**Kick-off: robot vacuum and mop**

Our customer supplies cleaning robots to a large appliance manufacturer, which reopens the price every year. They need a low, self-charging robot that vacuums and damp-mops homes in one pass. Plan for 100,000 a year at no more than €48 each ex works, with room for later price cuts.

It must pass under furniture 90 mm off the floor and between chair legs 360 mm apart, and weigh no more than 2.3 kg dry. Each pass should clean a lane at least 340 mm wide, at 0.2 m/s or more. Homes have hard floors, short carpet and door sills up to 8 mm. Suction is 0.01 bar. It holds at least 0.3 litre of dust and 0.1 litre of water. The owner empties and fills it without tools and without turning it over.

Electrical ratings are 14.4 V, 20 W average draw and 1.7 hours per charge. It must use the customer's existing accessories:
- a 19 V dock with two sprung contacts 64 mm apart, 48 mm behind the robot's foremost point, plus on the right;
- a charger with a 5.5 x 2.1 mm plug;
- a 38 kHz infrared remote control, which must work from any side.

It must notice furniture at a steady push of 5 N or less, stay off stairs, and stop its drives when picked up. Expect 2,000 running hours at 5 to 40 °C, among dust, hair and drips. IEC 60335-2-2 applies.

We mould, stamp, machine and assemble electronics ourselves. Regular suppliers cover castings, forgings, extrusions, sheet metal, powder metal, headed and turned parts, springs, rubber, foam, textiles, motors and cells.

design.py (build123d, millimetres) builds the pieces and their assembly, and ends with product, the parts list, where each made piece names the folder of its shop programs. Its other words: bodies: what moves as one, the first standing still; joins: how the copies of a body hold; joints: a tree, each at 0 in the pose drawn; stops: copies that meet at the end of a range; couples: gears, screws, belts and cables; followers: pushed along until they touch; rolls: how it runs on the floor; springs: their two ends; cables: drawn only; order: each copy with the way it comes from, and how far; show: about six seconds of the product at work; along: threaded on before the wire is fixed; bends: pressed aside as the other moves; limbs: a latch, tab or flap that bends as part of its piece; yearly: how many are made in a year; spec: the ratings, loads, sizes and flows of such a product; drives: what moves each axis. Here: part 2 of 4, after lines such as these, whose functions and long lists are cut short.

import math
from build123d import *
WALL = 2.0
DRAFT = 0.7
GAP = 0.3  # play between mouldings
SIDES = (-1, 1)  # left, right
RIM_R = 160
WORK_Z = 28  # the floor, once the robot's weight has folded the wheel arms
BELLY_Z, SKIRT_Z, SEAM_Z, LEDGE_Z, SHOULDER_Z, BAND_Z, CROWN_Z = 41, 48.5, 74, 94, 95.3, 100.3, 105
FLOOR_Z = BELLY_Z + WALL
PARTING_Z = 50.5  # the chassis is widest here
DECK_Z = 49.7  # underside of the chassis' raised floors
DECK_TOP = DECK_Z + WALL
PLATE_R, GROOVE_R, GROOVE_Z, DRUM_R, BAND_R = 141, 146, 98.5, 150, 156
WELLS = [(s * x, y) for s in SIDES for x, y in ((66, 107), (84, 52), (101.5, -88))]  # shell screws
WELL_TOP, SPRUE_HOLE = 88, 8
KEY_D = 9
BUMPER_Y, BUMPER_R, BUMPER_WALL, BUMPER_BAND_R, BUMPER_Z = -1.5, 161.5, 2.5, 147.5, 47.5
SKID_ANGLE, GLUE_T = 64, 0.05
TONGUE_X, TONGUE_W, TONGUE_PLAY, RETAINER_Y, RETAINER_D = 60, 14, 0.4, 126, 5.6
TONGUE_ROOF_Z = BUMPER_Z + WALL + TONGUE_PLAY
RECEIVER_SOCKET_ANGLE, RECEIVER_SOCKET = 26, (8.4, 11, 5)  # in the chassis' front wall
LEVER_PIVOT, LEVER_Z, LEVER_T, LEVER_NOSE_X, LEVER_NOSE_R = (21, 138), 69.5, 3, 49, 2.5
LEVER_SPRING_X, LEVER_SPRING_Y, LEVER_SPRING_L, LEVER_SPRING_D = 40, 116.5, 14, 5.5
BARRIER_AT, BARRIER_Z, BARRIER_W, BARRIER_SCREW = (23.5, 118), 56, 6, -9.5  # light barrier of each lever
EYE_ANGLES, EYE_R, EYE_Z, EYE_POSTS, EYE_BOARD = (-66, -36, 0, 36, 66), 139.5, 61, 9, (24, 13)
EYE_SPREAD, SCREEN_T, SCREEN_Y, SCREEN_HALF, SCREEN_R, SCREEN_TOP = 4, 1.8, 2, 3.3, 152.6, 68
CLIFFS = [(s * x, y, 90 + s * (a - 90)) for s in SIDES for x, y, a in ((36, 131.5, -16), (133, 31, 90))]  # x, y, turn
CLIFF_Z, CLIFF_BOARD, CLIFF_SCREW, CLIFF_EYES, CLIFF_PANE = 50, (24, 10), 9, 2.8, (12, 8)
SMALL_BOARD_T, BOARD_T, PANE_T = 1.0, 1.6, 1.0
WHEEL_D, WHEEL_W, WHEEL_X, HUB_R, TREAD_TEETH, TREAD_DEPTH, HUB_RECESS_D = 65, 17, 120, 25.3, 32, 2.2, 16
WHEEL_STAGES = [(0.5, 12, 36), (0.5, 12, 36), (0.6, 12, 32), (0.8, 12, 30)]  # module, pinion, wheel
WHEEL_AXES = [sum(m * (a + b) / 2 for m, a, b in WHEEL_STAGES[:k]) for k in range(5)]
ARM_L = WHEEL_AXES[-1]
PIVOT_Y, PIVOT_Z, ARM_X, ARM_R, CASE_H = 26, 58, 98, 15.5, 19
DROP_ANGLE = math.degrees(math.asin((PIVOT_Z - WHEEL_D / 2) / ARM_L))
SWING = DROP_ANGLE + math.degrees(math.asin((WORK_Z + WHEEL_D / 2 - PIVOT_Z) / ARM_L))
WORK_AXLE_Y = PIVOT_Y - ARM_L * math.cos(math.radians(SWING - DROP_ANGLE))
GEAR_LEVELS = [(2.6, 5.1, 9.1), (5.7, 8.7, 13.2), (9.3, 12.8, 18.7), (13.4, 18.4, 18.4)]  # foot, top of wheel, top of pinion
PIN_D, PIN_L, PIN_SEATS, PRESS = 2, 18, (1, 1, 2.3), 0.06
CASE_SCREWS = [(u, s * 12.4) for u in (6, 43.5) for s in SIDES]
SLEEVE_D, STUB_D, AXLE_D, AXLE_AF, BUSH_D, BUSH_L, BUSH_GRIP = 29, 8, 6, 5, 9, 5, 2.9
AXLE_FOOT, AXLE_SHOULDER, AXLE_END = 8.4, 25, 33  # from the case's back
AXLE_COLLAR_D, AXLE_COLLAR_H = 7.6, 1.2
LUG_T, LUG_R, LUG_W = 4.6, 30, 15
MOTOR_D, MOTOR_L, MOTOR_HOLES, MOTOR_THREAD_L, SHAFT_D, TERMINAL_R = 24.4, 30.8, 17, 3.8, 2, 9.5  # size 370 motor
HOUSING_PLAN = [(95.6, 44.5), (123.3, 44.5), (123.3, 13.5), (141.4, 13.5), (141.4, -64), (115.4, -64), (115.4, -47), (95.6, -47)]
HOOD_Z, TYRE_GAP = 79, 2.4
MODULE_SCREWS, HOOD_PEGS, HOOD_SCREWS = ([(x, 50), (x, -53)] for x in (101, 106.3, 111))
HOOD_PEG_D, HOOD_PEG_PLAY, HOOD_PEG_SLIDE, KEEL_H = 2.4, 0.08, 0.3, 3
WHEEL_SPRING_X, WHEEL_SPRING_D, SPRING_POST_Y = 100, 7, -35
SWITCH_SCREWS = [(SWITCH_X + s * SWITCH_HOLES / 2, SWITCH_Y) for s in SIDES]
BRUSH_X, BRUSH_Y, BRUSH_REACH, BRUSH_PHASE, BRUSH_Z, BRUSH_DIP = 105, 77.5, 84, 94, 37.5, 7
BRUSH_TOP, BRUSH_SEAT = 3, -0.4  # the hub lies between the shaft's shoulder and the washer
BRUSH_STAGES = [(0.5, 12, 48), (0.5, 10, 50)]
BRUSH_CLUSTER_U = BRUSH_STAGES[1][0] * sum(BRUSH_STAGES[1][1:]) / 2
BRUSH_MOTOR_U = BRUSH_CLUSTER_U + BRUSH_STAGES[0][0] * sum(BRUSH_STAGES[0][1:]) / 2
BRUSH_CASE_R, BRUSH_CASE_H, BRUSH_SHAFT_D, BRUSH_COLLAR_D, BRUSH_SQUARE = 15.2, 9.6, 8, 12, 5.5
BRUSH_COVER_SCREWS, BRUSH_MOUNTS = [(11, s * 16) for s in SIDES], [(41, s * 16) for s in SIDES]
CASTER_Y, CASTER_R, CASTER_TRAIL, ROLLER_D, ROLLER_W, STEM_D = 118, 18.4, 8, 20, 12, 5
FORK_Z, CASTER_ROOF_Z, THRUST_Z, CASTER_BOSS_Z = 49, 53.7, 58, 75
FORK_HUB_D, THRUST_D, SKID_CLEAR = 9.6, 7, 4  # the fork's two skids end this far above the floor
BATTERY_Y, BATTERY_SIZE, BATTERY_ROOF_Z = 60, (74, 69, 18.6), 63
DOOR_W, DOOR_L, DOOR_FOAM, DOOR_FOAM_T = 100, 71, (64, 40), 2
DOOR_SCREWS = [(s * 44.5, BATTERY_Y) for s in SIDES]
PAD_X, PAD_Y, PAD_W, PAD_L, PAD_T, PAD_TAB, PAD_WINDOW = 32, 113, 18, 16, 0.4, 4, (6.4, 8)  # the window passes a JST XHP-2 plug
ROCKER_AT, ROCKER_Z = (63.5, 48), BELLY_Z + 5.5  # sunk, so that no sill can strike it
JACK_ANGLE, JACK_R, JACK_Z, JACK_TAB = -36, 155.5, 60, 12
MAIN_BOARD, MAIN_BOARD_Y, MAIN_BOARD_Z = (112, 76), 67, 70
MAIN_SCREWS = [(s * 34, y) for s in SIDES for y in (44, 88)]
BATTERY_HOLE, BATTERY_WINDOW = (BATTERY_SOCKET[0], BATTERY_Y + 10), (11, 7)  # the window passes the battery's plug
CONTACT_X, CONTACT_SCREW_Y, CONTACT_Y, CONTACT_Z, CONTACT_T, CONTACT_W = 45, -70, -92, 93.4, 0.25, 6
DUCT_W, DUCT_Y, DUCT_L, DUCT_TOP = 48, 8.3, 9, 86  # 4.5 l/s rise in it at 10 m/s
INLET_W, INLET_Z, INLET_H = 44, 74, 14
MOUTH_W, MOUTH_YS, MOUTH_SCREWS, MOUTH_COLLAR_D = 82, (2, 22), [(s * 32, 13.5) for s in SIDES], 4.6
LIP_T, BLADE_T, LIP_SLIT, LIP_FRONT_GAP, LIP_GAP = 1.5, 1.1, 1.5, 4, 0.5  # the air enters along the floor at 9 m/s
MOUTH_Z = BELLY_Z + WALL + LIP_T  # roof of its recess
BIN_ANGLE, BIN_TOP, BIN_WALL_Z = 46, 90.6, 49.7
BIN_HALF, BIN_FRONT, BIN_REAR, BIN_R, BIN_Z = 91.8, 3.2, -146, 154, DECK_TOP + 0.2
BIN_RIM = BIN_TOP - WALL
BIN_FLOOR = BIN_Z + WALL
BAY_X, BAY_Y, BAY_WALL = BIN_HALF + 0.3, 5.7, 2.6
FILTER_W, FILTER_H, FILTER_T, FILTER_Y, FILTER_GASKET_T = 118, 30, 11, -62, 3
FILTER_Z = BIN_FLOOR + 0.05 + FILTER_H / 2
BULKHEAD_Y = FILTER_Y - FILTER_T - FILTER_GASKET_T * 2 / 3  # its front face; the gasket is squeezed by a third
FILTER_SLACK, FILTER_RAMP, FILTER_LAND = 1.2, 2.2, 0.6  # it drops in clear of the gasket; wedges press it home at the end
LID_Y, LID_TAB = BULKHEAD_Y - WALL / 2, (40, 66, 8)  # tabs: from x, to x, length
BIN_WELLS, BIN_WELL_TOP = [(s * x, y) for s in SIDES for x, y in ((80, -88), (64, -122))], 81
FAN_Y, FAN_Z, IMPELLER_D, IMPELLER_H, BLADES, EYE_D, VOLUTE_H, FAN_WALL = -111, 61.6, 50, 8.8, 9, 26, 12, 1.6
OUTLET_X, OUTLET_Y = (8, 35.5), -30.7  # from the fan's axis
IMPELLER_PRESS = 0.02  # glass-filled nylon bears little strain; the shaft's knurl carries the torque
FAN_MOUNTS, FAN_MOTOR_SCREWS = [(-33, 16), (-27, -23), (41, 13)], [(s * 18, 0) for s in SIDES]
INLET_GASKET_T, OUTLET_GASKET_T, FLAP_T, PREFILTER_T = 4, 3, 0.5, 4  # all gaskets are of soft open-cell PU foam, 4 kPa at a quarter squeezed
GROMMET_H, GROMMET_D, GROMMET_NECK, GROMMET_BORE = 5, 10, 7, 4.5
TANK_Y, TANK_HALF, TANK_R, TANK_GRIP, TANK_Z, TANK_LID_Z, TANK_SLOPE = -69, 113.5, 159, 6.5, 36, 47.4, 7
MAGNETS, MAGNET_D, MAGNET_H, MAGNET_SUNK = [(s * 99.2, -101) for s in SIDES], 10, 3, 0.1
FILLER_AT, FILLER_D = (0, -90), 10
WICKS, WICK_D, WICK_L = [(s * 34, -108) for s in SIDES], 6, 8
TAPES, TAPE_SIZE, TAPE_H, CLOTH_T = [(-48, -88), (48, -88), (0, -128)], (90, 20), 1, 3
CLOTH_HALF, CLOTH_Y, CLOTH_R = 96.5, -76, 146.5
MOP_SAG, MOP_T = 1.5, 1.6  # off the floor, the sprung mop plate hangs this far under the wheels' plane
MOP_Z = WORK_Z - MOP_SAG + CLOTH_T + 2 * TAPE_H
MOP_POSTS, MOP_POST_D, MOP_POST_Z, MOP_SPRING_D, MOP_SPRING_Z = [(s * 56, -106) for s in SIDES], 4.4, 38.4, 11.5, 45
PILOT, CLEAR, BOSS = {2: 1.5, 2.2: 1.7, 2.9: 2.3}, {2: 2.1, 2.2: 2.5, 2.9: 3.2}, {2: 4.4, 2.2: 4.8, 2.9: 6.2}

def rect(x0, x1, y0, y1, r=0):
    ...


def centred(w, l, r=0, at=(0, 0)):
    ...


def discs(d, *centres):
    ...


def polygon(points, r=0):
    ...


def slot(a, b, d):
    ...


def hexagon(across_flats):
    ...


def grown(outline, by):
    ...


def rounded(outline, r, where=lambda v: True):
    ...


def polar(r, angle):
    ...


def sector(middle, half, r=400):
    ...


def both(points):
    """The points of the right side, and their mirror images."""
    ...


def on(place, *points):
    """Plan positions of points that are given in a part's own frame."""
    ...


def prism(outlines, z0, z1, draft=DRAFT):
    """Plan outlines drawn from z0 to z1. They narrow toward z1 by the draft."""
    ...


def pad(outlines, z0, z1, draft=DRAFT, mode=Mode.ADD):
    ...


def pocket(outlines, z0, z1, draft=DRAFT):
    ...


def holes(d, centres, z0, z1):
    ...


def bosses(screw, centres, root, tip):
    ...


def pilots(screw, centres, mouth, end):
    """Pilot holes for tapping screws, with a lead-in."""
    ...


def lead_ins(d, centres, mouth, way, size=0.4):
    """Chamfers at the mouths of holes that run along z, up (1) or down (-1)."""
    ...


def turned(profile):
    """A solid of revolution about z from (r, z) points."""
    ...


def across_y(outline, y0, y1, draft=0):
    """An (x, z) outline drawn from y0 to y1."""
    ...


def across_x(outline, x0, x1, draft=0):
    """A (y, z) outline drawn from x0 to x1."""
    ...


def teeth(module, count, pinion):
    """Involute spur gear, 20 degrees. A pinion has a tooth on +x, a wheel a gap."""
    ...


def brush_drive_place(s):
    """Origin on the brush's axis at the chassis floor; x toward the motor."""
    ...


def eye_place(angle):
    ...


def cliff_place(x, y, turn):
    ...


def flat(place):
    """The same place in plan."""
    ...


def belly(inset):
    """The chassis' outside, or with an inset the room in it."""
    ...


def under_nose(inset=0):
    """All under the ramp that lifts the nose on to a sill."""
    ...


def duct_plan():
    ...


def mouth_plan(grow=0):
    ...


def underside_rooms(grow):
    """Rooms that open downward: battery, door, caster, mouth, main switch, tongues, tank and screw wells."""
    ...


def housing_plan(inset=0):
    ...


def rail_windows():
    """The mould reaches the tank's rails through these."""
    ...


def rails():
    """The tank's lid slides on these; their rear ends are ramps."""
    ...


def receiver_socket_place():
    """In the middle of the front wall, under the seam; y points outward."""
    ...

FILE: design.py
def make_chassis():
    eyes, cliffs = [flat(eye_place(a)) for a in EYE_ANGLES], [flat(cliff_place(*c)) for c in CLIFFS]
    eye_screws, eye_pegs = [on(p, (EYE_POSTS, 0))[0] for p in eyes], [on(p, (-EYE_POSTS, 0))[0] for p in eyes]
    cliff_screws = [on(p, (CLIFF_SCREW, 0))[0] for p in cliffs]
    brush_mounts = [p for s in SIDES for p in on(brush_drive_place(s), *BRUSH_MOUNTS)]
    levers, retainers = both([LEVER_PIVOT]), both([(TONGUE_X, RETAINER_Y)])
    barriers = both([(BARRIER_AT[0], BARRIER_AT[1] + BARRIER_SCREW)])
    jack, root, duct = Rot(Z=JACK_ANGLE), FLOOR_Z - 0.5, duct_plan()
    with BuildPart() as chassis:
        add(belly(0))
        add(belly(WALL).cut(*underside_rooms(WALL), *under_nose(WALL), *prism(jack * rect(JACK_R - WALL, RIM_R, -JACK_TAB, JACK_TAB), BELLY_Z, DECK_TOP, 0)), mode=Mode.SUBTRACT)

        # The bin's bay, and the suction duct that rises in front of it
        bay = rect(-BAY_X - BAY_WALL, BAY_X + BAY_WALL, BAY_Y + BAY_WALL, -200, 3.6) + (sector(-90, BIN_ANGLE + 3) - discs(2 * (RIM_R - 5.2)))
        bay = (bay & discs(2 * (RIM_R - 2.7))) - rect(-BAY_X, BAY_X, BAY_Y, -200, 1)
        pad((bay + grown(duct, 2.3) - duct) & rect(-200, 200, 100, TANK_Y + 1), root, DUCT_TOP, 0.55)
        pad(bay & rect(-200, 200, TANK_Y + 2, -200), DECK_TOP - 0.5, BIN_TOP - 1, 0.55)
        pad([rect(s * 62 - 0.8, s * 62 + 0.8, BAY_Y + 1, TANK_Y + 1) for s in SIDES], root, DECK_TOP)  # runners
        pad(jack * rect(JACK_R - WALL, JACK_R, -JACK_TAB, JACK_TAB), DECK_TOP, JACK_Z + 7, 0)  # the socket's tab and its gussets
        pad([jack * rect(JACK_R - 5, JACK_R - 1, s * (JACK_TAB - WALL - 0.1), s * (JACK_TAB - 0.1)) for s in SIDES], root, JACK_Z + 5, 0.55)

        # Bosses and posts
        for screw, centres, foot, tip in ((2.9, both(MODULE_SCREWS), root, PIVOT_Z - WALL), (2.2, brush_mounts, root, FLOOR_Z + BRUSH_CASE_H), (2.2, eye_screws + eye_pegs, root, EYE_Z),
                                          (2.2, cliff_screws, root, CLIFF_Z), (2.2, barriers, root, BARRIER_Z), (2.2, MOUTH_SCREWS, MOUTH_Z + 1, MOUTH_Z + 8), (2.2, DOOR_SCREWS, FLOOR_Z + 1, FLOOR_Z + 6.5),
                                          (2.2, retainers, TONGUE_ROOF_Z + 1, TONGUE_ROOF_Z + 7), (2.2, MAIN_SCREWS, BATTERY_ROOF_Z + 1, MAIN_BOARD_Z)):
            bosses(screw, centres, foot, tip)
        pad(discs(2, *eye_pegs), EYE_Z, EYE_Z + 2, 0)
        pad(discs(BOSS[2.2] + 0.8, *both([(EYE_POSTS, EYE_R)])), CASTER_ROOF_Z + WALL, root, -DRAFT)  # the middle pair's feet join the caster's well
        pad(discs(7, *levers), LEVER_Z - 3.1, root, -DRAFT)
        pad(discs(4.6, *levers), LEVER_Z - 3.1, LEVER_Z + 3.2, 0.5)
        pad(discs(STEM_D + 4, (0, CASTER_Y)), CASTER_BOSS_Z, THRUST_Z + 1, -DRAFT)
        for a in range(45, 360, 90):  # gussets lead a knock on the caster into the wall of its well
            gusset = polygon([(3.5, CASTER_ROOF_Z + 1), (CASTER_R + 2.5, CASTER_ROOF_Z + 1), (CASTER_R + 2.5, CASTER_ROOF_Z + 4), (5.2, CASTER_BOSS_Z), (3.5, CASTER_BOSS_Z)])
            add(Pos(0, CASTER_Y) * Rot(Z=a) * (across_y(gusset, -2, 2)[0] & prism(centred(60, 1.7), CASTER_ROOF_Z + 1, CASTER_BOSS_Z, 0.55)[0]))
        pad(discs(MAGNET_D + 3, *MAGNETS), DECK_Z + 1, DECK_Z + MAGNET_H + 1.6, 0)
        pad([p * centred(1.3, 8) for p in cliffs], root, CLIFF_Z)  # baffles
        wall = DRUM_R - WALL / 2 - EYE_R
        add([prism(p * rect(-SCREEN_T / 2, SCREEN_T / 2, SCREEN_Y, wall), root, SCREEN_TOP, 0.55)[0] & belly(0) for p in eyes])  # screens: no ray mirrored by the strip gets past their prongs
        pad([p * rect(s * (SCREEN_HALF - 1.4), s * SCREEN_HALF, wall, SCREEN_R - EYE_R) for p in eyes for s in SIDES], PARTING_Z, SCREEN_TOP, 0.55)
        rests = [(p * Pos(-CLIFF_SCREW - 2, 0) * Rot(Z=90), CLIFF_BOARD[1], CLIFF_Z) for p in cliffs]
        rests += [(Pos(*c), BARRIER_W, BARRIER_Z) for c in both([(BARRIER_AT[0], BARRIER_AT[1] + 5)])]
        for place, width, z in rests:  # forked, so that the board can't turn about its screw
            pad(place * centred(width + 3, 1.6), root, z + 1)
            pocket(place * centred(width + 0.3, 2), z, z + 1, 0)
        for x, y in both([(LEVER_SPRING_X, LEVER_SPRING_Y)]):  # seats of the lever springs
            pad(rect(x - 4.5, x + 4.5, y - 1.7, y + 4) - rect(x - 2.8, x + 2.8, y + 0.25, y + 5), root, LEVER_Z + 3.5, 0.55)
            pad(rect(x - 0.8, x + 0.8, y - 1, y + 4), root, LEVER_Z - LEVER_SPRING_D / 2 - 0.1, 0.55)

        # Rooms and openings
        add(underside_rooms(0) + under_nose(), mode=Mode.SUBTRACT)
        add(rails())
        add(rail_windows(), mode=Mode.SUBTRACT)
        wheel_opening = housing_plan(-GAP)
        openings = [wheel_opening, wheel_opening.mirror(Plane.YZ), discs(BRUSH_COLLAR_D + GAP, *both([(BRUSH_X, BRUSH_Y)]))]
        openings += [centred(PAD_TAB + 0.4, 1.4, at=(s * PAD_X, PAD_Y + k * (PAD_L / 2 - 0.2))) for s in SIDES for k in SIDES]
        openings += [centred(*PAD_WINDOW, 0.5, at) for at in both([(PAD_X, PAD_Y)])]  # a pad's lead and plug pass here
        openings += [p * discs(4, (-CLIFF_EYES, 0), (CLIFF_EYES, 0)) for p in cliffs]
        pocket(openings, BELLY_Z, FLOOR_Z, 0)
        pocket(duct, MOUTH_Z, MOUTH_Z + WALL, 0)
        pocket(centred(19.2, 12.9, at=ROCKER_AT), ROCKER_Z, ROCKER_Z + WALL, 0)
        pocket([wheel_opening, wheel_opening.mirror(Plane.YZ)], FLOOR_Z, DECK_TOP, -DRAFT)
        pocket([p * centred(CLIFF_PANE[0] + 0.4, CLIFF_PANE[1] + 0.4, 1.2) for p in cliffs], BELLY_Z, BELLY_Z + PANE_T, 0)
        pocket(centred(*BATTERY_WINDOW, 1, BATTERY_HOLE), BATTERY_ROOF_Z - 1, BATTERY_ROOF_Z + 3, 0)
        pocket([p * rect(s * (SCREEN_HALF + 0.1), s * (EYE_SPREAD + 4), 7.5, 15) for p in eyes for s in SIDES], EYE_Z - 1, SEAM_Z, -DRAFT)
        pocket(flat(receiver_socket_place()) * centred(RECEIVER_SOCKET[0] + 0.1, 6), receiver_socket_place().position.Z, SEAM_Z, -DRAFT)
        pocket([rect(s * (LEVER_NOSE_X - 7), s * (LEVER_NOSE_X + 7), 134, 150) for s in SIDES], LEVER_Z - 3, SEAM_Z, -DRAFT)
        pocket(rect(-INLET_W / 2, INLET_W / 2, BAY_Y - 1, DUCT_Y + 1), INLET_Z - INLET_H / 2, DUCT_TOP, -DRAFT)
        add([jack * s for s in across_x(slot((0, JACK_Z), (0, JACK_Z + 10), 8.2), JACK_R - 3, JACK_R + 1)], mode=Mode.SUBTRACT)
        holes(CLEAR[2.9], WELLS, WELL_TOP - 3, WELL_TOP)
        holes(STEM_D + 0.2, [(0, CASTER_Y)], THRUST_Z, CASTER_BOSS_Z)
        lead_ins(STEM_D + 0.2, [(0, CASTER_Y)], THRUST_Z, 1, 0.3)
        pocket(discs(MAGNET_D + 0.2, *MAGNETS), DECK_Z, DECK_Z + MAGNET_SUNK + MAGNET_H)
        pocket(discs(3.6, *levers), BELLY_Z, LEVER_Z - 6)
        for screw, centres, mouth, depth in ((2.9, both(MODULE_SCREWS), PIVOT_Z - WALL, -11), (2.2, brush_mounts, FLOOR_Z + BRUSH_CASE_H, -8), (2.2, eye_screws, EYE_Z, -8), (2.2, cliff_screws, CLIFF_Z, -7),
                                             (2.2, barriers, BARRIER_Z, -8), (2.2, MAIN_SCREWS, MAIN_BOARD_Z, -5.7), (2.2, levers, LEVER_Z + 3.2, -7),
                                             (2.2, MOUTH_SCREWS, MOUTH_Z, 6.8), (2.2, DOOR_SCREWS, FLOOR_Z, 5.3), (2.2, retainers, TONGUE_ROOF_Z, 5.8)):
            pilots(screw, centres, mouth, mouth + depth)
    return chassis.part


def make_battery_door():
    with BuildPart() as door:
        pad(centred(DOOR_W, DOOR_L, 1.2), 0, WALL, 0)
        holes(CLEAR[2.2], [(x, y - BATTERY_Y) for x, y in DOOR_SCREWS], 0, WALL)
        pocket(centred(14, 4, 1.9, (0, 27)), 0, 0.8, 0)  # for a finger nail
    return door.part


def door_foam_plan():
    return centred(*DOOR_FOAM, 3)


def make_door_foam():
    return cut_from_sheet(door_foam_plan(), DOOR_FOAM_T)


def make_duct_cap():
    with BuildPart() as cap:
        pad(rect(-DUCT_W / 2 - 2, DUCT_W / 2 + 2, BAY_Y + 0.4, DUCT_Y + DUCT_L + 2, 1), 0, WALL, 0)
        pad(grown(duct_plan(), 0.2) - rect(-DUCT_W / 2 + 1.2, DUCT_W / 2 - 1.2, 0, DUCT_Y + DUCT_L - 1.2), 0, -2, 0)
        pad(rect(-INLET_W / 2 - 0.1, INLET_W / 2 + 0.1, BAY_Y + 0.4, DUCT_Y - 0.3), 0, INLET_Z + INLET_H / 2 - DUCT_TOP)
    return cap.part


def make_mouth_frame():
    """Clamps the lip's base, flush with the belly."""
    with BuildPart() as frame:
        pad(mouth_plan(-BLADE_T - 0.2), -LIP_T, -LIP_T - WALL, 0)
        chamfer(frame.edges().group_by(Axis.Z)[0], 0.8)  # room for the blades to fold
        pad(discs(MOUTH_COLLAR_D, *MOUTH_SCREWS), -LIP_T, 0, 0)  # the screws clamp through these, not through the soft lip
        pocket(duct_plan(), -LIP_T, -LIP_T - WALL, -5)
        holes(CLEAR[2.2], MOUTH_SCREWS, 0, -4)
    return frame.part


def make_mouth_lip():
    """A soft skirt of four blades, slit apart so that each folds over a sill. The front one is short."""
    (rear, front), half, floor = MOUTH_YS, MOUTH_W / 2, WORK_Z - MOUTH_Z
    start, end = rear + BLADE_T + LIP_SLIT, front - BLADE_T - LIP_SLIT
    with BuildPart() as lip:
        pad(mouth_plan() - duct_plan(), 0, -LIP_T, 0)
        pad([rect(s * half, s * (half - BLADE_T), start, end) for s in SIDES], -LIP_T, floor + LIP_GAP, 0.55)
        add(across_x(polygon([(end - 6, floor + LIP_GAP), (end, floor + LIP_GAP), (end, floor + LIP_FRONT_GAP)]), -half, half), mode=Mode.SUBTRACT)
        pad(rect(-half, half, rear, rear + BLADE_T), -LIP_T, floor + LIP_GAP, 0.55)
        pad(rect(-half, half, front, front - BLADE_T), -LIP_T, floor + LIP_FRONT_GAP, 0.55)
        holes(MOUTH_COLLAR_D + 0.1, MOUTH_SCREWS, 0, -LIP_T)
    return lip.part


def make_cliff_pane():
    with BuildPart() as pane:
        pad(centred(*CLIFF_PANE, 1), 0, PANE_T, 0)
    return pane.part


def strip_section(path, thickness, radius):
    """A bent strip's edge, from its middle line."""
    with BuildSketch() as s:
        with BuildLine():
            FilletPolyline(*path, radius=radius + thickness / 2)
        trace(line_width=thickness)
    return s.sketch


PAD_FOLD = 3


def charging_pad(folded):
    """Its lead is soldered to its back before fitting; its two tabs pass through the floor and are folded over."""
    y, z = PAD_L / 2, WALL + PAD_T / 2
    straight = PAD_FOLD - (2 - math.pi / 2) * 1.5 * PAD_T
    ends = [(y, z), (y - PAD_FOLD, z)] if folded else [(y, z + straight)]
    path = [(y, -PAD_T / 2), *ends]
    with BuildPart() as contact:
        pad(centred(PAD_W, PAD_L - 3, 1.5), -PAD_T, 0, 0)
        add(across_x(strip_section([(-u, v) for u, v in reversed(path)] + path, PAD_T, PAD_T), -PAD_TAB / 2, PAD_TAB / 2))
    return contact.part


def make_charging_pad():
    return charging_pad(True)


CONTACT_ROOT, CONTACT_KNEE, CONTACT_TIP, CONTACT_TIP_ANGLE, CONTACT_BEND_R = 6, 4, 8, 35, 0.9


def contact_path():
    """Middle line of a leaf contact as (y, z) from its screw; the dip rests on the bin's stud."""
    dip = (CONTACT_Y - CONTACT_SCREW_Y, BIN_TOP - CONTACT_Z + CONTACT_T / 2 - 0.08)
    tip = polar(CONTACT_TIP, 180 - CONTACT_TIP_ANGLE)
    return [(CONTACT_ROOT, -CONTACT_T / 2), (-CONTACT_KNEE, -CONTACT_T / 2), dip, (dip[0] + tip[0], dip[1] + tip[1])]


def make_leaf_contact():
    with BuildPart() as leaf:
        add(across_x(strip_section(contact_path(), CONTACT_T, CONTACT_BEND_R), -CONTACT_W / 2, CONTACT_W / 2))
        holes(CLEAR[2.2], [(0, 0)], 0, -CONTACT_T)
        holes(1.5, [(0, CONTACT_ROOT - 2)], 0, -CONTACT_T)  # for the lead
    return leaf.part


# ---------------------------------------------------------------- bumper mechanism
LEVER_NOSE = (LEVER_NOSE_X - LEVER_PIVOT[0], BUMPER_Y + math.sqrt((BUMPER_R - BUMPER_WALL - 0.08 - LEVER_NOSE_R) ** 2 - LEVER_NOSE_X**2) - LEVER_PIVOT[1])


def make_bump_lever():
    """The same piece on both sides, turned over."""
    elbow, flag = (LEVER_NOSE[0] - 2, -5), (BARRIER_AT[0] - LEVER_PIVOT[0], BARRIER_AT[1] - LEVER_PIVOT[1])
    x, y = LEVER_SPRING_X - LEVER_PIVOT[0], LEVER_SPRING_Y + LEVER_SPRING_L - LEVER_PIVOT[1]
    with BuildPart() as lever:
        arms = slot((0, 0), elbow, 4.4) + slot(elbow, LEVER_NOSE, 2 * LEVER_NOSE_R) + slot((0, 0), flag, 3)
        pad(arms + rect(x - 1.5, x + 1.5, y - 4, y + 1), -LEVER_T / 2, LEVER_T / 2, 0)
        for way in SIDES:
            pad(discs(8), 0, 3 * way)
            pad(rect(x - 3, x + 3, y, y + 2.2), 0, 3 * way, 0)
            pad(centred(4, 1.5, at=flag), 0, 7 * way)
        holes(4.85, [(0, 0)], -3, 3)
    return lever.part


RETAINER_H = 2 * (WALL + TONGUE_PLAY)


def make_bumper_retainer():
    with BuildPart() as retainer:
        pad(centred(TONGUE_W, 14, 2), 0, WALL, 0)
        pad(discs(RETAINER_D), WALL, RETAINER_H, 0)
        holes(CLEAR[2.2], [(0, 0)], 0, RETAINER_H)
    return retainer.part


def coil(outer, wire, length):
    with BuildPart() as spring:
        pad(discs(outer) - discs(outer - 2 * wire), 0, length, 0)
    return spring.part


WHEEL_SPRING_L, BUTTON_SPRING_L = PIVOT_Y - 3.5 - SPRING_POST_Y, BAND_Z + 0.4 - WALL - BIN_TOP
SPRINGS = {"lever": (LEVER_SPRING_D, 0.4, LEVER_SPRING_L), "wheel": (WHEEL_SPRING_D, 0.7, WHEEL_SPRING_L), "button": (8, 0.5, BUTTON_SPRING_L), "key": (KEY_D, 0.5, 8.6),
           "mop": (MOP_SPRING_D, 0.6, MOP_SPRING_Z - MOP_Z - MOP_T)}


def make_lever_spring():
    return coil(*SPRINGS["lever"])


def make_wheel_spring():
    return coil(*SPRINGS["wheel"])


def make_button_spring():
    return coil(*SPRINGS["button"])


def make_mop_spring():
    return coil(*SPRINGS["mop"])


def make_key_spring():
    return coil(*SPRINGS["key"])


# ---------------------------------------------------------------- wheel modules
def gear_case(side):
    """The swinging arm: gear case, motor sleeve and the lug for spring, stops and switch."""
    up, posts = Rot(Z=-side * (90 + DROP_ANGLE)), [(u, 0) for u in WHEEL_AXES[1:4]]
    bush_foot = GEAR_LEVELS[3][0] - 0.2 - BUSH_L
    with BuildPart() as case:
        pad(slot((0, 0), (ARM_L, 0), 2 * ARM_R), 0, CASE_H, 0.55)
        pad(up * rect(ARM_R - 1, LUG_R - 3.5, -LUG_T / 2, LUG_T / 2), 0, LUG_W, 0.55)
        pad(up * (rect(LUG_R - 5, LUG_R, -LUG_T / 2, LUG_T / 2) + discs(7, (LUG_R, 0)) - discs(2.6, (LUG_R, 0))), 0, 3, 0)
        pocket(slot((0, 0), (ARM_L, 0), 2 * ARM_R - 3.9), WALL, CASE_H, -0.55)
        pad(discs(SLEEVE_D) - discs(MOTOR_D + 0.4), 0, -6)
        bosses(2.2, CASE_SCREWS, 1, CASE_H)
        for post, (foot, _, _) in zip(posts, GEAR_LEVELS):
            pad(discs(4.4, post), 1, foot - 0.2)
        pad(discs(BUSH_D + 3, (ARM_L, 0)), 1, bush_foot + BUSH_L - 0.3)
        pocket(discs(BUSH_D - 0.01, (ARM_L, 0)), bush_foot, CASE_H, -0.6)
        pocket(discs(AXLE_D + 1.6, (ARM_L, 0)), bush_foot, WALL)
        for post, seat in zip(posts, PIN_SEATS):
            pocket(discs(PIN_D + 0.01, post), seat, CASE_H, -0.55)
        for post, (foot, _, _) in zip(posts, GEAR_LEVELS):
            lead_ins(PIN_D, [post], foot - 0.2, -1)
        holes(6.5, [(0, 0)], 0, WALL)
        holes(3.2, [(0, s * MOTOR_HOLES / 2) for s in SIDES], 0, WALL)
        pilots(2.2, CASE_SCREWS, CASE_H, CASE_H - 9)
    return case.part


def make_left_gear_case():
    return gear_case(-1)


def make_right_gear_case():
    with BuildPart() as case:
        add(gear_case(-1).mirror(Plane.XZ))
    return case.part


def make_gear_cover():
    top, bush_foot = CASE_H + WALL, GEAR_LEVELS[3][1] + 0.2
    with BuildPart() as cover:
        pad(slot((0, 0), (ARM_L, 0), 2 * ARM_R - 0.4), CASE_H, top, 0)
        for u, (_, _, tip) in zip(WHEEL_AXES[1:3], GEAR_LEVELS):
            pad(discs(4.6, (u, 0)), CASE_H, tip + 0.2)
        spigot = slot((0, 0), (ARM_L, 0), 2 * ARM_R - 3.7) - slot((0, 0), (ARM_L, 0), 2 * ARM_R - 6.3)
        pad((spigot & rect(-ARM_R, CASE_SCREWS[-1][0], -ARM_R, ARM_R)) - [centred(BOSS[2.2] + GAP, 8, at=c) for c in CASE_SCREWS], CASE_H, CASE_H - 2, 5)
        pad(discs(STUB_D + 3), top, top + 2, 0)
        pad(discs(STUB_D), top + 2, top + 6, 0.55)
        pad(discs(BUSH_D + 3.4, (ARM_L, 0)), top, bush_foot + BUSH_L + 1.2)
        pocket(discs(STUB_D - 3), CASE_H, top + 4)
        holes(BUSH_D, [(ARM_L, 0)], CASE_H, bush_foot + BUSH_L)
        pocket(discs(BUSH_D + 0.1, (ARM_L, 0)), bush_foot + BUSH_L - BUSH_GRIP, CASE_H, -5)  # lead-in
        holes(AXLE_D + 0.6, [(ARM_L, 0)], CASE_H, top + 6)
        for u, seat, (_, _, tip) in zip(WHEEL_AXES[1:4], PIN_SEATS, GEAR_LEVELS):
            pocket(discs(PIN_D + 0.01, (u, 0)), seat + PIN_L + 0.1, 0, -0.55)
            lead_ins(PIN_D + 0.1, [(u, 0)], tip + 0.2 if u < WHEEL_AXES[3] else CASE_H, 1)
        holes(CLEAR[2.2], CASE_SCREWS, CASE_H, top)
    return cover.part


PINION_L, PINION_SEAT, SHAFT_L, FAN_SHAFT_L, IMPELLER_Z = 4.3, 2.3, 5.6, 9.4, 0.7


def make_motor_pinion():
    """Pressed on until the shaft's end meets the floor of its bore."""
    with BuildPart() as pinion:
        pad(teeth(*WHEEL_STAGES[0][:2], True), 0, PINION_L, 0)
        holes(SHAFT_D - PRESS, [(0, 0)], 0, SHAFT_L - PINION_SEAT)
        lead_ins(SHAFT_D, [(0, 0)], 0, 1, 0.3)
    return pinion.part


def cluster(driven, driving, wheel_h, height):
    """A wheel with the next stage's pinion on it; it turns on a steel pin that is shut in between case and cover."""
    with BuildPart() as gear:
        pad(teeth(driven[0], driven[2], False), 0, wheel_h, 0)
        pad(teeth(driving[0], driving[1], True), wheel_h, height, 0)
        holes(PIN_D + 0.12, [(0, 0)], 0, height)
    return gear.part


def wheel_cluster(k):
    foot, middle, top = GEAR_LEVELS[k]
    return cluster(WHEEL_STAGES[k], WHEEL_STAGES[k + 1], middle - foot, top - foot)


def make_first_gear():
    return wheel_cluster(0)


def make_second_gear():
    return wheel_cluster(1)


def make_third_gear():
    return wheel_cluster(2)


def make_axle_gear():
    (module, _, count), width = WHEEL_STAGES[3], GEAR_LEVELS[3][1] - GEAR_LEVELS[3][0]
    with BuildPart() as gear:
        pad(teeth(module, count, False), 0, width, 0)
        for face, floor in ((0, 1.3), (width, width - 1.3)):
            pocket(discs(17) - discs(11), face, floor, 5)
        holes(AXLE_D - 0.13, [(0, 0)], 0, width)
        holes(AXLE_COLLAR_D + GAP, [(0, 0)], width - AXLE_COLLAR_H, width)
        lead_ins(AXLE_D - 0.13, [(0, 0)], width - AXLE_COLLAR_H, -1, 0.3)
    return gear.part


def make_axle_bush():
    """Pressed in, and shut in between its seat's shoulder and the axle gear."""
    outer, bore = (BUSH_D + 0.08) / 2, AXLE_D / 2
    with BuildPart() as bush:
        pad(discs(2 * outer) - discs(2 * bore), 0, BUSH_L, 0)
    return bush.part


def make_wheel_axle():
    """Knurled under the gear, which is pressed up to the collar; the hexagon drives the hub."""
    with BuildPart() as axle:
        pad(discs(AXLE_D - 0.05), AXLE_FOOT, AXLE_SHOULDER, 0)
        chamfer(axle.edges().group_by(Axis.Z)[0], 0.4)
        pad(discs(AXLE_COLLAR_D), GEAR_LEVELS[3][1] - AXLE_COLLAR_H, GEAR_LEVELS[3][1], 0)
        pad(hexagon(AXLE_AF), AXLE_SHOULDER, AXLE_END, 0)
        add(turned([(0, AXLE_END), (1.5, AXLE_END), (1.5, AXLE_END - 7), (1.25, AXLE_END - 7), (1.25, AXLE_END - 9), (0, AXLE_END - 9.75)]), mode=Mode.SUBTRACT)
    return axle.part


def saddles():
    inner, outer = HOUSING_PLAN[0][0], HOUSING_PLAN[1][0]
    axis = (PIVOT_Y, PIVOT_Z)
    return across_x(discs(SLEEVE_D + GAP, axis), inner - 1, inner + 3) + across_x(discs(STUB_D + GAP, axis), outer - 3, outer + 1)


def housing_flanges():
    return [rect(97, 115.5, 44, 54.5, 2), rect(97, 117.5, -46.5, -57.5, 2)]


def make_right_wheel_cradle():
    """The overhung wheel presses the arm's sleeve down: a keel deepens the wall under that saddle."""
    inner, foot = HOUSING_PLAN[0][0], BELLY_Z - KEEL_H
    keel = polygon([(PIVOT_Y + s * half, z) for s, half, z in ((-1, 14, BELLY_Z + 0.5), (-1, 7, foot), (1, 7, foot), (1, 14, BELLY_Z + 0.5))])
    with BuildPart() as cradle:
        pad(housing_plan() - housing_plan(WALL), PIVOT_Z, foot, 0.55)
        add(prism(centred(400, 400), BELLY_Z, foot - 1, 0)[0] - across_x(keel, inner - 1, inner + 3), mode=Mode.SUBTRACT)
        pad([f - housing_plan(1) for f in housing_flanges()], PIVOT_Z, PIVOT_Z - WALL, 0)
        bosses(2.2, HOOD_SCREWS, PIVOT_Z - 1, PIVOT_Z - 7)
        r = HOOD_PEG_D / 2
        add([Pos(*c, PIVOT_Z) * turned([(0, 0), (r, 0), (r, 1.4), (r - 0.4, 1.8), (0, 1.8)]) for c in HOOD_PEGS])  # they line the hood's half of each saddle up
        add(saddles(), mode=Mode.SUBTRACT)
        holes(CLEAR[2.9], MODULE_SCREWS, PIVOT_Z, PIVOT_Z - WALL)
        pilots(2.2, HOOD_SCREWS, PIVOT_Z, PIVOT_Z - 5.6)
    return cradle.part


def hood_body(inset):
    """A low roof over the gear case and an arch over the wheel."""
    with BuildPart() as body:
        add(across_x(discs(WHEEL_D + 6.4 - 1.8 * inset, (WORK_AXLE_Y, WORK_Z + WHEEL_D / 2)), 110, 150))
        pad(rect(WHEEL_X - TYRE_GAP - WALL + inset, 160, -100, 100), HOOD_Z - 3, CROWN_Z, mode=Mode.INTERSECT)
        pad(rect(90, 150, -70, 50), PIVOT_Z, HOOD_Z - inset, 0)
        pad(housing_plan(inset), PIVOT_Z, CROWN_Z, mode=Mode.INTERSECT)
    return body.part

def make_right_wheel_hood():
    swing = math.radians(SWING)
    front = PIVOT_Y + (HOOD_Z - PIVOT_Z) * math.tan(swing) + LUG_T / 2 / math.cos(swing)
    x, y = WHEEL_SPRING_X, SPRING_POST_Y
    with BuildPart() as hood:
        add(hood_body(0))
        pad(housing_flanges(), PIVOT_Z, PIVOT_Z + WALL, 0)
        add(hood_body(WALL), mode=Mode.SUBTRACT)
        pad(rect(x - 3.5, x + 3.5, y, y - 2.4) + rect(x + 1.8, x + 3.5, y - 1, y - 7) + rect(x - 3.5, x - 1.8, y - 1, y - 7), HOOD_Z - 0.5, PIVOT_Z + LUG_R + 3.5, 0.55)  # the spring's post
        pocket(centred(1.4, 4, at=(x, y - 1.2)), PIVOT_Z + LUG_R - 0.5, PIVOT_Z + LUG_R + 4, -3)
        pad(discs(BOSS[2], *SWITCH_SCREWS), HOOD_Z - 1, HOOD_Z - 4.4)
        holes(PILOT[2], SWITCH_SCREWS, HOOD_Z, HOOD_Z - 4.4)
        pocket(rect(ARM_X - 0.15, ARM_X + LUG_W + 1, PIVOT_Y - LUG_T / 2 - 0.02, front + 0.02), HOOD_Z - WALL, HOOD_Z, 0)  # its ends stop the arm
        pocket(rect(ARM_X - 0.15, ARM_X + 3.5, PIVOT_Y - 4, PIVOT_Y), HOOD_Z - WALL, HOOD_Z, 0)  # the lug's eye passes here
        add(saddles(), mode=Mode.SUBTRACT)
        holes(CLEAR[2.9], MODULE_SCREWS, PIVOT_Z, PIVOT_Z + WALL)
        holes(CLEAR[2.2], HOOD_SCREWS, PIVOT_Z, PIVOT_Z + WALL)
        near, (far_x, far_y) = HOOD_PEGS  # the peg beside the saddles locates the hood; the far one stands in a slot and only keeps it from turning
        holes(HOOD_PEG_D + HOOD_PEG_PLAY, [near], PIVOT_Z, PIVOT_Z + WALL)
        pocket(slot((far_x, far_y - HOOD_PEG_SLIDE), (far_x, far_y + HOOD_PEG_SLIDE), HOOD_PEG_D + HOOD_PEG_PLAY), PIVOT_Z, PIVOT_Z + WALL, 0)
    return hood.part


def make_left_wheel_cradle():
    with BuildPart() as cradle:
        add(make_right_wheel_cradle().mirror(Plane.YZ))
    return cradle.part


def make_left_wheel_hood():
    with BuildPart() as hood:
        add(make_right_wheel_hood().mirror(Plane.YZ))
    return hood.part


# ---------------------------------------------------------------- side brush drives
BRUSH_GEAR_Z, BRUSH_GEAR_H, BRUSH_CLUSTER_TOP, BRUSH_PIN_SEAT, BRUSH_PIN_L = 2, 4, 8.9, 0.7, 10


def make_brush_case():
    floor = 1.6
    with BuildPart() as case:
        pad(slot((0, 0), (BRUSH_MOTOR_U, 0), 2 * BRUSH_CASE_R), 0, BRUSH_CASE_H)
        bosses(2.2, BRUSH_COVER_SCREWS, 0, BRUSH_CASE_H)
        pocket(slot((0, 0), (BRUSH_MOTOR_U, 0), 2 * (BRUSH_CASE_R - 1.7)), floor, BRUSH_CASE_H, -DRAFT)
        pad(discs(BRUSH_COLLAR_D), 0, -WALL)
        pad([discs(BRUSH_COLLAR_D - 1), discs(4.4, (BRUSH_CLUSTER_U, 0))], floor, BRUSH_GEAR_Z - 0.1, 0)
        pocket(discs(BRUSH_SHAFT_D + 0.2), BRUSH_GEAR_Z, -WALL, 0.55)
        holes(PIN_D + 0.02, [(BRUSH_CLUSTER_U, 0)], BRUSH_PIN_SEAT, BRUSH_GEAR_Z)
        pilots(2.2, BRUSH_COVER_SCREWS, BRUSH_CASE_H, 2)
    return case.part


def make_brush_cover():
    z, motor = BRUSH_CASE_H, (BRUSH_MOTOR_U, 0)
    ears = [slot((u, 0), (u, w), 6.4) for u, w in BRUSH_COVER_SCREWS] + [slot(motor, at, 6.4) for at in BRUSH_MOUNTS]
    with BuildPart() as cover:
        pad(slot((0, 0), motor, 2 * BRUSH_CASE_R - 0.2) + ears, z, z + WALL, 0)
        pad(discs(3.6), z, BRUSH_GEAR_Z - 0.1, 0.55)  # upper journal of the brush gear; its end leaves 0.2 of end play
        pad(discs(4.4, (BRUSH_CLUSTER_U, 0)), z, BRUSH_CLUSTER_TOP + 0.2, 0)
        holes(PIN_D + 0.02, [(BRUSH_CLUSTER_U, 0)], 0, BRUSH_PIN_SEAT + BRUSH_PIN_L + 0.1)
        holes(6.5, [motor], z, z + WALL)
        holes(2.7, [(BRUSH_MOTOR_U, s * MOTOR_HOLES / 2) for s in SIDES], z, z + WALL)
        holes(CLEAR[2.2], BRUSH_COVER_SCREWS + BRUSH_MOUNTS, z, z + WALL)
    return cover.part


def make_brush_cluster():
    return cluster(*BRUSH_STAGES, 2.5, BRUSH_CLUSTER_TOP - BRUSH_GEAR_Z)


def make_brush_gear():
    """Output wheel with its shaft; the square drives the brush. The washer seats on its end, so no drag reaches the screw."""
    (module, _, count), top = BRUSH_STAGES[1], BRUSH_GEAR_Z + BRUSH_GEAR_H
    shoulder, end = BRUSH_Z + BRUSH_TOP - FLOOR_Z, BRUSH_Z + BRUSH_SEAT - FLOOR_Z
    with BuildPart() as gear:
        pad(teeth(module, count, False), BRUSH_GEAR_Z, top, 0)
        pocket(discs(20) - discs(8), top, top - 2, 5)
        pad(discs(BRUSH_SHAFT_D), BRUSH_GEAR_Z, shoulder, 0.55)
        pad(centred(BRUSH_SQUARE, BRUSH_SQUARE, 0.4), shoulder, end, 0.55)
        pocket(discs(3.75), top, BRUSH_GEAR_Z - 0.2, 0.55)
        pilots(2.2, [(0, 0)], end, end + 6.4)
    return gear.part


# ---------------------------------------------------------------- caster; origin on the swivel at the fork's underside
ROLLER_DROP = WORK_Z + ROLLER_D / 2 - FORK_Z
CHEEK_X, FORK_RIM = ROLLER_W / 2 + GAP, BELLY_Z + 0.3 - FORK_Z
ROLLER_PIN = (3, 16.6, 4.6, 0.8)  # shank and head: diameter, length


def roller_pin_holes():
    return [across_x(discs(ROLLER_PIN[0] - 0.01 - 0.04 * s, (-CASTER_TRAIL, ROLLER_DROP)), s * (CHEEK_X - 0.1), s * 30)[0] for s in SIDES]


def roller_notch():
    """The roller trails through the fork's skirt."""
    return prism(rect(-CHEEK_X - 1, CHEEK_X + 1, -CASTER_TRAIL, -CASTER_R - 1), FORK_RIM, ROLLER_DROP + 8)


def make_caster_fork():
    """Its cheeks run forward as skids, which lift the nose over a sill before the roller meets it."""
    low, nose = WORK_Z + SKID_CLEAR - FORK_Z, math.sqrt((CASTER_R - 0.5) ** 2 - (CHEEK_X + 2.1) ** 2)
    cheek = polygon([(nose, 0.5), (-nose, 0.5), (-nose, FORK_RIM), (-CASTER_TRAIL - 2, low), (0, low), (nose, FORK_RIM)])
    with BuildPart() as fork:
        add(turned([(0, WALL), (CASTER_R - 1.2, WALL), (CASTER_R - 0.15, 0.9), (CASTER_R, FORK_RIM), (CASTER_R - 1.6, FORK_RIM), (CASTER_R - 1.75, 0), (0, 0)]))
        add(roller_notch(), mode=Mode.SUBTRACT)
        for s in SIDES:
            add(across_x(cheek, s * (CHEEK_X - 0.5), s * (CHEEK_X + 3))[0] & prism(rect(s * (CHEEK_X - 0.1), s * (CHEEK_X + 2.1), -20, 20), 0.5, -20, 0.55)[0])
        pad(discs(FORK_HUB_D), WALL, THRUST_Z - 0.6 - FORK_Z)
        pad(discs(THRUST_D), WALL, THRUST_Z - 0.05 - FORK_Z, 0)
        holes(STEM_D - 0.08, [(0, 0)], 0, 10)
        lead_ins(STEM_D, [(0, 0)], 0, 1, 0.3)
        add(roller_pin_holes(), mode=Mode.SUBTRACT)
    return fork.part


def make_caster_roller():
    r, half = ROLLER_D / 2, ROLLER_W / 2
    with BuildPart() as roller:
        with BuildSketch(Plane.XZ):
            with BuildLine():
                tread = ThreePointArc((r - 1.2, -half), (r, 0), (r - 1.2, half))
                Polyline(tread @ 1, (1.6, half), (1.6, -half), tread @ 0)
            make_face()
        revolve(axis=Axis.Z)
        for way in SIDES:
            pocket(discs(2 * r - 5.4) - discs(6.4), way * half, way * 1.2, 2)
    return roller.part


def make_roller_pin():
    """Knurled under its head."""
    d, length, head_d, head_h = ROLLER_PIN
    with BuildPart() as part:
        add(turned([(0, head_h), (head_d / 2, head_h), (head_d / 2, 0), (d / 2, 0), (d / 2, 0.3 - length), (d / 2 - 0.3, -length), (0, -length)]))
    return part.part


GRIP_RING, STEM_HEAD = (4, 0.8), (7.6, 1.2)  # an O-ring over the boss keeps the caster in; a hand pulls it out for cleaning
STEM_GROOVE_D, STEM_GROOVE_Z, STEM_GROOVE_W = GRIP_RING[0], CASTER_BOSS_Z + 0.1 - FORK_Z, 1.2
STEM_L = STEM_GROOVE_Z + STEM_GROOVE_W + 2


def make_caster_stem():
    r, neck, (head_d, head_h), z = STEM_D / 2, STEM_GROOVE_D / 2, STEM_HEAD, STEM_GROOVE_Z
    with BuildPart() as stem:
        add(turned([(0, -head_h), (head_d / 2, -head_h), (head_d / 2, 0), (r, 0), (r, z), (neck, z), (neck, z + STEM_GROOVE_W), (r, z + STEM_GROOVE_W), (r, STEM_L - 0.6), (r - 0.6, STEM_L), (0, STEM_L)]))
    return stem.part


# ---------------------------------------------------------------- inside the bin
def bin_plan(inset=0):
    return rounded(rect(inset - BIN_HALF, BIN_HALF - inset, BIN_FRONT - inset, BIN_REAR + inset) & discs(2 * (BIN_R - inset)), 3 - inset)


def bin_windows():
    outlet = rect(OUTLET_X[0] + FAN_WALL, OUTLET_X[1] - FAN_WALL, FAN_Z, FAN_Z + VOLUTE_H - FAN_WALL, 1)
    return across_y(centred(INLET_W, INLET_H, 3, (0, INLET_Z)), BIN_FRONT - 3, BIN_FRONT + 40) + across_y(outlet, BIN_REAR + 3, BIN_REAR - 40)


def filter_wedges(root, edge):
    """They stand on z = root and press the filter home by the edge of its frame that lies at z = edge."""
    way, x = math.copysign(1, FILTER_Z - edge), FILTER_W / 2
    land, tip = edge + way * FILTER_LAND, edge + way * (FILTER_LAND + FILTER_RAMP)
    ramp = across_x(polygon([(FILTER_Y, land), (FILTER_Y + FILTER_SLACK, tip), (FILTER_Y, tip)]), -x - 1, x + 1)
    return [wedge - ramp for wedge in prism([rect(s * (x - 1.4), s * (x + 0.15), FILTER_Y, FILTER_Y + FILTER_SLACK + 1.6) for s in SIDES], root, tip, 0.55)]


def make_dust_bin():
    x, step, lip, end = FILTER_W / 2 + 0.1, FILTER_Y + FILTER_SLACK, FILTER_Y + PREFILTER_T, BULKHEAD_Y + GLUE_T
    guide = [(x - 5, lip + 1.6), (x + 0.5, lip + 1.6), (x + 0.5, step + 2), (x + 2, step + 2), (x + 2, end), (x, end), (x, step), (x - 1.5, step), (x - 1.5, lip), (x - 5, lip)]
    grooves = [rect(s * (BIN_HALF - 1), s * (BIN_HALF - 5), y, y + 1.6) for s in SIDES for y in (end, BULKHEAD_Y - WALL - GLUE_T - 1.6)]
    posts, seat = [(u, FAN_Y + v) for u, v in FAN_MOUNTS], FAN_Z - (GROMMET_H - FAN_WALL) / 2
    with BuildPart() as box:
        pad(bin_plan(), BIN_RIM, BIN_Z)
        pocket(bin_plan(WALL), BIN_RIM, BIN_FLOOR)
        pad([polygon([(s * u, v) for u, v in guide]) for s in SIDES], BIN_FLOOR - 0.5, FILTER_Z + 6, 0.55)  # guides for both filters
        add(filter_wedges(BIN_FLOOR - 0.5, BIN_FLOOR))
        pocket(lid_opening(-RIM_CHAMFER), BIN_RIM, BIN_RIM - RIM_CHAMFER - 0.1, 45)  # lead-in for the lid's seal
        pad(grooves, BIN_FLOOR - 0.5, BIN_RIM - 4, 0.55)  # for the bulkhead
        pad(discs(10.6, *BIN_WELLS), BIN_FLOOR - 0.5, BIN_WELL_TOP)
        pad(discs(GROMMET_NECK, *posts), seat, BIN_FLOOR - 0.5, -DRAFT)
        pad(discs(GROMMET_BORE, *posts), seat, seat + GROMMET_H, 0.55)  # the screws clamp on these, not on the rubber
        pocket(discs(7, *BIN_WELLS), BIN_Z, BIN_WELL_TOP - WALL)
        holes(CLEAR[2.9], BIN_WELLS, BIN_WELL_TOP - 3, BIN_WELL_TOP)
        pilots(2.2, posts, seat + GROMMET_H, seat - 1.5)
        add(bin_windows(), mode=Mode.SUBTRACT)
    return box.part


def filter_window():
    return centred(FILTER_W - 6, FILTER_H - 6, 1)


def make_bulkhead():
    """Cemented in between dust room and fan room; origin in the middle of the filter's window."""
    top, foot, half = BIN_RIM - FILTER_Z, BIN_FLOOR - FILTER_Z, BIN_HALF - WALL - GLUE_T
    lean = (top - foot) * math.tan(math.radians(DRAFT))
    with BuildPart() as plate:
        pad(polygon([(lean - half, foot), (half - lean, foot), (half, top), (-half, top)]) - filter_window(), 0, WALL, 0)
        chamfer(plate.edges().filter_by(Axis.X).group_by(Axis.Y)[-1].sort_by(Axis.Z)[0], RIM_CHAMFER)  # lead-in for the lid's seal
    return plate.part


SEAL_W, SEAL_H, SEAL_SQUEEZE, SEAL_Z, RIM_CHAMFER = 2, 2, 0.55, -1.4, 0.6  # the seal lies round the lid's plug, wholly under the rim


def lid_opening(inset):
    return rect(WALL - BIN_HALF + inset, BIN_HALF - WALL - inset, BIN_FRONT - WALL - inset, BULKHEAD_Y + inset, max(1 - inset, 0.5))


def make_bin_lid():
    plug, head, (x0, x1, reach) = SEAL_W - SEAL_SQUEEZE, FILTER_Z + FILTER_H / 2 - BIN_RIM, LID_TAB
    with BuildPart() as lid:
        pad(rect(-BIN_HALF, BIN_HALF, BIN_FRONT, LID_Y + GAP / 2, 1) + [rect(s * x0, s * x1, 0, BIN_FRONT + reach, 2) for s in SIDES], 0, WALL, 0)
        pad(lid_opening(plug) - lid_opening(plug + 1.3), 0, SEAL_Z - SEAL_H - 0.3, 0.55)
        pad(lid_opening(0.25) - lid_opening(plug + 0.5), 0, SEAL_Z, 0)  # the shoulder behind the seal
        pad([rect(s * 29.3, s * 30.7, BIN_FRONT - 4, BULKHEAD_Y + 2) for s in SIDES], 0, head + GAP)  # ribs that keep the filters down
        add([Pos(Z=-BIN_RIM) * wedge for wedge in filter_wedges(BIN_RIM, BIN_RIM + head)])
    return lid.part


def lid_seal_plan():
    return lid_opening(-SEAL_SQUEEZE) - lid_opening(SEAL_W - SEAL_SQUEEZE + 0.03)


def inlet_gasket_plan():
    return centred(INLET_W + 6, INLET_H + 6, 6) - centred(INLET_W, INLET_H, 3)


def outlet_gasket_plan():
    width, height = OUTLET_X[1] - OUTLET_X[0] - 2 * FAN_WALL, VOLUTE_H - FAN_WALL
    return centred(width + 7, height + 7, 2) - centred(width, height, 1)


def inlet_flap_plan():
    return rect(-INLET_W / 2 - 3, INLET_W / 2 + 3, -INLET_H / 2 - 2, INLET_H / 2 + 4, 2)


def prefilter_plan():
    return centred(FILTER_W - 3, FILTER_H, 1)


def filter_gasket_plan():
    return centred(FILTER_W, FILTER_H, 1) - filter_window()


def cut_from_sheet(plan, thickness):
    with BuildPart() as piece:
        pad(plan, 0, thickness, 0)
    return piece.part


def make_lid_seal():
    return cut_from_sheet(lid_seal_plan(), SEAL_H)


def make_inlet_gasket():
    return cut_from_sheet(inlet_gasket_plan(), INLET_GASKET_T)


def make_outlet_gasket():
    return cut_from_sheet(outlet_gasket_plan(), OUTLET_GASKET_T)


def make_filter_gasket():
    return cut_from_sheet(filter_gasket_plan(), FILTER_GASKET_T)


def make_inlet_flap():
    return cut_from_sheet(inlet_flap_plan(), FLAP_T)


def make_prefilter():
    return cut_from_sheet(prefilter_plan(), PREFILTER_T)


STUD, STUD_CUP = (8, 1, 4, 8), (2, 2.5)  # head and shank, solder cup: diameter, length


def make_contact_stud():
    """Its lead is soldered into the cup before it is pressed in, and then clipped into the fan's plug."""
    head_d, head_h, d, length = STUD
    with BuildPart() as stud:
        add(turned([(0, 0), (head_d / 2 - 0.3, 0), (head_d / 2, -0.3), (head_d / 2, -head_h), (d / 2, -head_h), (d / 2, 0.4 - length), (d / 2 - 0.4, -length), (0, -length)]))
        holes(STUD_CUP[0], [(0, 0)], -length, STUD_CUP[1] - length)
    return stud.part


def volute_plan(inset=0, beyond=0):
    """A spiral of three arcs that widens clockwise into the outlet."""
    r, (x0, x1), end = IMPELLER_D / 2 + 3.5 - inset, (OUTLET_X[0] + inset, OUTLET_X[1] - inset), OUTLET_Y - beyond
    with BuildSketch() as s:
        with BuildLine():
            tongue = (x0, -math.sqrt(r * r - x0 * x0))
            ThreePointArc(tongue, (0, -r), (-r, 0))
            RadiusArc((-r, 0), (2, r + 2), r + 2)
            RadiusArc((2, r + 2), (x1, -3), r + 5)
            Polyline((x1, -3), (x1, end), (x0, end), tongue)
        make_face()
    return s.sketch


FAN_EAR_Z = VOLUTE_H + 5.5


def make_fan_volute():
    with BuildPart() as volute:
        pad(volute_plan(), 0, VOLUTE_H)
        pad([slot((x / 2, y / 2), (x, y), GROMMET_D + 1) for x, y in FAN_MOUNTS], 0, FAN_WALL, 0)
        pocket(volute_plan(FAN_WALL, 2), 0, VOLUTE_H - FAN_WALL)
        bosses(2.2, FAN_MOTOR_SCREWS, VOLUTE_H - 0.5, FAN_EAR_Z)
        holes(6.5, [(0, 0)], 0, VOLUTE_H)
        holes(GROMMET_NECK, FAN_MOUNTS, 0, FAN_WALL)
        pilots(2.2, FAN_MOTOR_SCREWS, FAN_EAR_Z, FAN_EAR_Z - 6.3)
    return volute.part


def make_fan_inlet():
    with BuildPart() as plate:
        pad(volute_plan(), -FAN_WALL, 0, 0)
        pad(volute_plan(FAN_WALL + 0.1, -1) - volute_plan(FAN_WALL + 1.1, 2), 0, 0.6, 0)
        holes(EYE_D, [(0, 0)], -FAN_WALL, 0)
        chamfer([e for e in plate.edges().group_by(Axis.Z)[0] if e.geom_type == GeomType.CIRCLE and abs(e.radius - EYE_D / 2) < 0.01], 0.8)
    return plate.part


def make_impeller():
    """Backward-curved blades under a disc; it turns clockwise seen from above."""
    r, disc = IMPELLER_D / 2, 1.3
    with BuildSketch() as blade:
        with BuildLine():
            ThreePointArc(polar(EYE_D / 2 - 1, 0), polar(r - 6.5, 28), polar(r - 0.7, 52))
        trace(line_width=1.1)
    with BuildPart() as impeller:
        pad(discs(IMPELLER_D), IMPELLER_H - disc, IMPELLER_H, 0)
        pad([Rot(Z=k * 360 / BLADES) * blade.sketch for k in range(BLADES)], IMPELLER_H - disc, 0, 0.55)
        floor = VOLUTE_H - FAN_SHAFT_L - IMPELLER_Z  # the shaft's end stops on it
        pad(discs(6.5), IMPELLER_H - disc, floor - 1, 4)
        holes(SHAFT_D - IMPELLER_PRESS, [(0, 0)], floor, IMPELLER_H)
        lead_ins(SHAFT_D, [(0, 0)], IMPELLER_H, -1, 0.3)
    return impeller.part


# ---------------------------------------------------------------- water tank and cloth
def tank_plan(inset=0):
    return rounded(rect(inset + 5.5 - TANK_HALF, TANK_HALF - 5.5 - inset, TANK_Y - 1 - inset, -200) & discs(2 * (TANK_R - TANK_GRIP - inset)), 10 - inset)


def make_water_tank():
    floor = TANK_Z + 1.8
    with BuildPart() as tank:
        pad(tank_plan(), TANK_LID_Z, TANK_Z, TANK_SLOPE)
        pocket(tank_plan(1.9), TANK_LID_Z, floor, TANK_SLOPE)
        pad([centred(1.5, 40, at=(x, -110)) for x in (-22, 22)] + [centred(1.5, 24, at=(x, -104)) for x in (-78, 78)], floor, TANK_LID_Z)  # baffles
        pad(discs(WICK_D + 3, *WICKS), floor, floor + 1, 0)
        holes(WICK_D - 0.3, WICKS, TANK_Z, floor + 1)
        # Two dry pockets, each with a spring and a post for the mop plate
        pad(discs(MOP_SPRING_D + 4.6, *MOP_POSTS), floor, MOP_SPRING_Z + 1.8)
        pocket(discs(MOP_SPRING_D + 1, *MOP_POSTS), TANK_Z, MOP_SPRING_Z)
        pad(discs(MOP_POST_D, *MOP_POSTS), MOP_POST_Z, MOP_SPRING_Z, -0.55)
        pilots(2.2, MOP_POSTS, MOP_POST_Z, MOP_SPRING_Z)
    return tank.part


def make_tank_lid():
    top, notch = TANK_LID_Z + WALL, (FILLER_AT[0] + FILLER_D, FILLER_AT[1])
    with BuildPart() as lid:
        corners = [(TANK_HALF, -200), (TANK_HALF, TANK_Y - 8), (TANK_HALF - 2, TANK_Y)]  # tapered and bevelled, to find its way in
        pad(rounded(polygon(corners + [(-x, y) for x, y in reversed(corners)]) & discs(2 * TANK_R), 2), TANK_LID_Z, top, 0)
        add(across_x(polygon([(TANK_Y, top - 0.9), (TANK_Y, top), (TANK_Y - 2, top)]), -TANK_HALF, TANK_HALF), mode=Mode.SUBTRACT)
        pad(tank_plan(2.4) - tank_plan(3.6), TANK_LID_Z, TANK_LID_Z - 1.5, 0)
        pad(discs(MAGNET_D + 2.2, *MAGNETS), TANK_LID_Z, top - MAGNET_H - 1.4, 0)
        pad(discs(FILLER_D + 11, FILLER_AT) + discs(11.4, notch), TANK_LID_Z, top - 3.6, 0)
        pocket(discs(MAGNET_D + 0.2, *MAGNETS), top, top - MAGNET_SUNK - MAGNET_H)
        pocket(discs(FILLER_D + 7.6, FILLER_AT) + discs(8, notch), top, top - 1.6, 0)  # with a notch for a finger nail
        holes(FILLER_D, [FILLER_AT], top, top - 4)
    return lid.part


def make_tank_plug():
    r = FILLER_D / 2
    with BuildPart() as plug:
        add(turned([(0.7, 1.5), (r + 3.5, 1.5), (r + 3.5, 0), (r + 0.25, 0), (r + 0.25, -2.1), (r + 0.55, -2.7), (r - 0.4, -4.5), (r - 1.6, -4.5), (r - 1.8, 0), (0.7, 0)]))  # with its vent and a bead
    return plug.part


def cloth_plan(inset=0):
    return rounded(rect(inset - CLOTH_HALF, CLOTH_HALF - inset, CLOTH_Y - inset, -200) & discs(2 * (CLOTH_R - inset)), 5 - inset)


def make_mop_plate():
    """Floats on the tank's two posts, and its springs press the cloth on the floor with 2.5 N. Ribs back the cloth between the tapes."""
    cup, hanger = 6.8, MOP_POST_Z - MOP_Z
    with BuildPart() as plate:
        pad(cloth_plan(), 0, MOP_T, 0)
        pad([cloth_plan() - cloth_plan(1.2), *(centred(2 * CLOTH_HALF, 1.2, at=(0, y)) & cloth_plan(0.5) for y in (-100, -116))], 0, -2 * TAPE_H, 0)
        pad(discs(cup + 3, *MOP_POSTS), MOP_T, hanger + MOP_T)
        pocket(discs(cup, *MOP_POSTS), 0, hanger)
        holes(MOP_POST_D + 0.4, MOP_POSTS, hanger, hanger + MOP_T)
        holes(WICK_D + 1.5, WICKS, 0, MOP_T)
    return plate.part
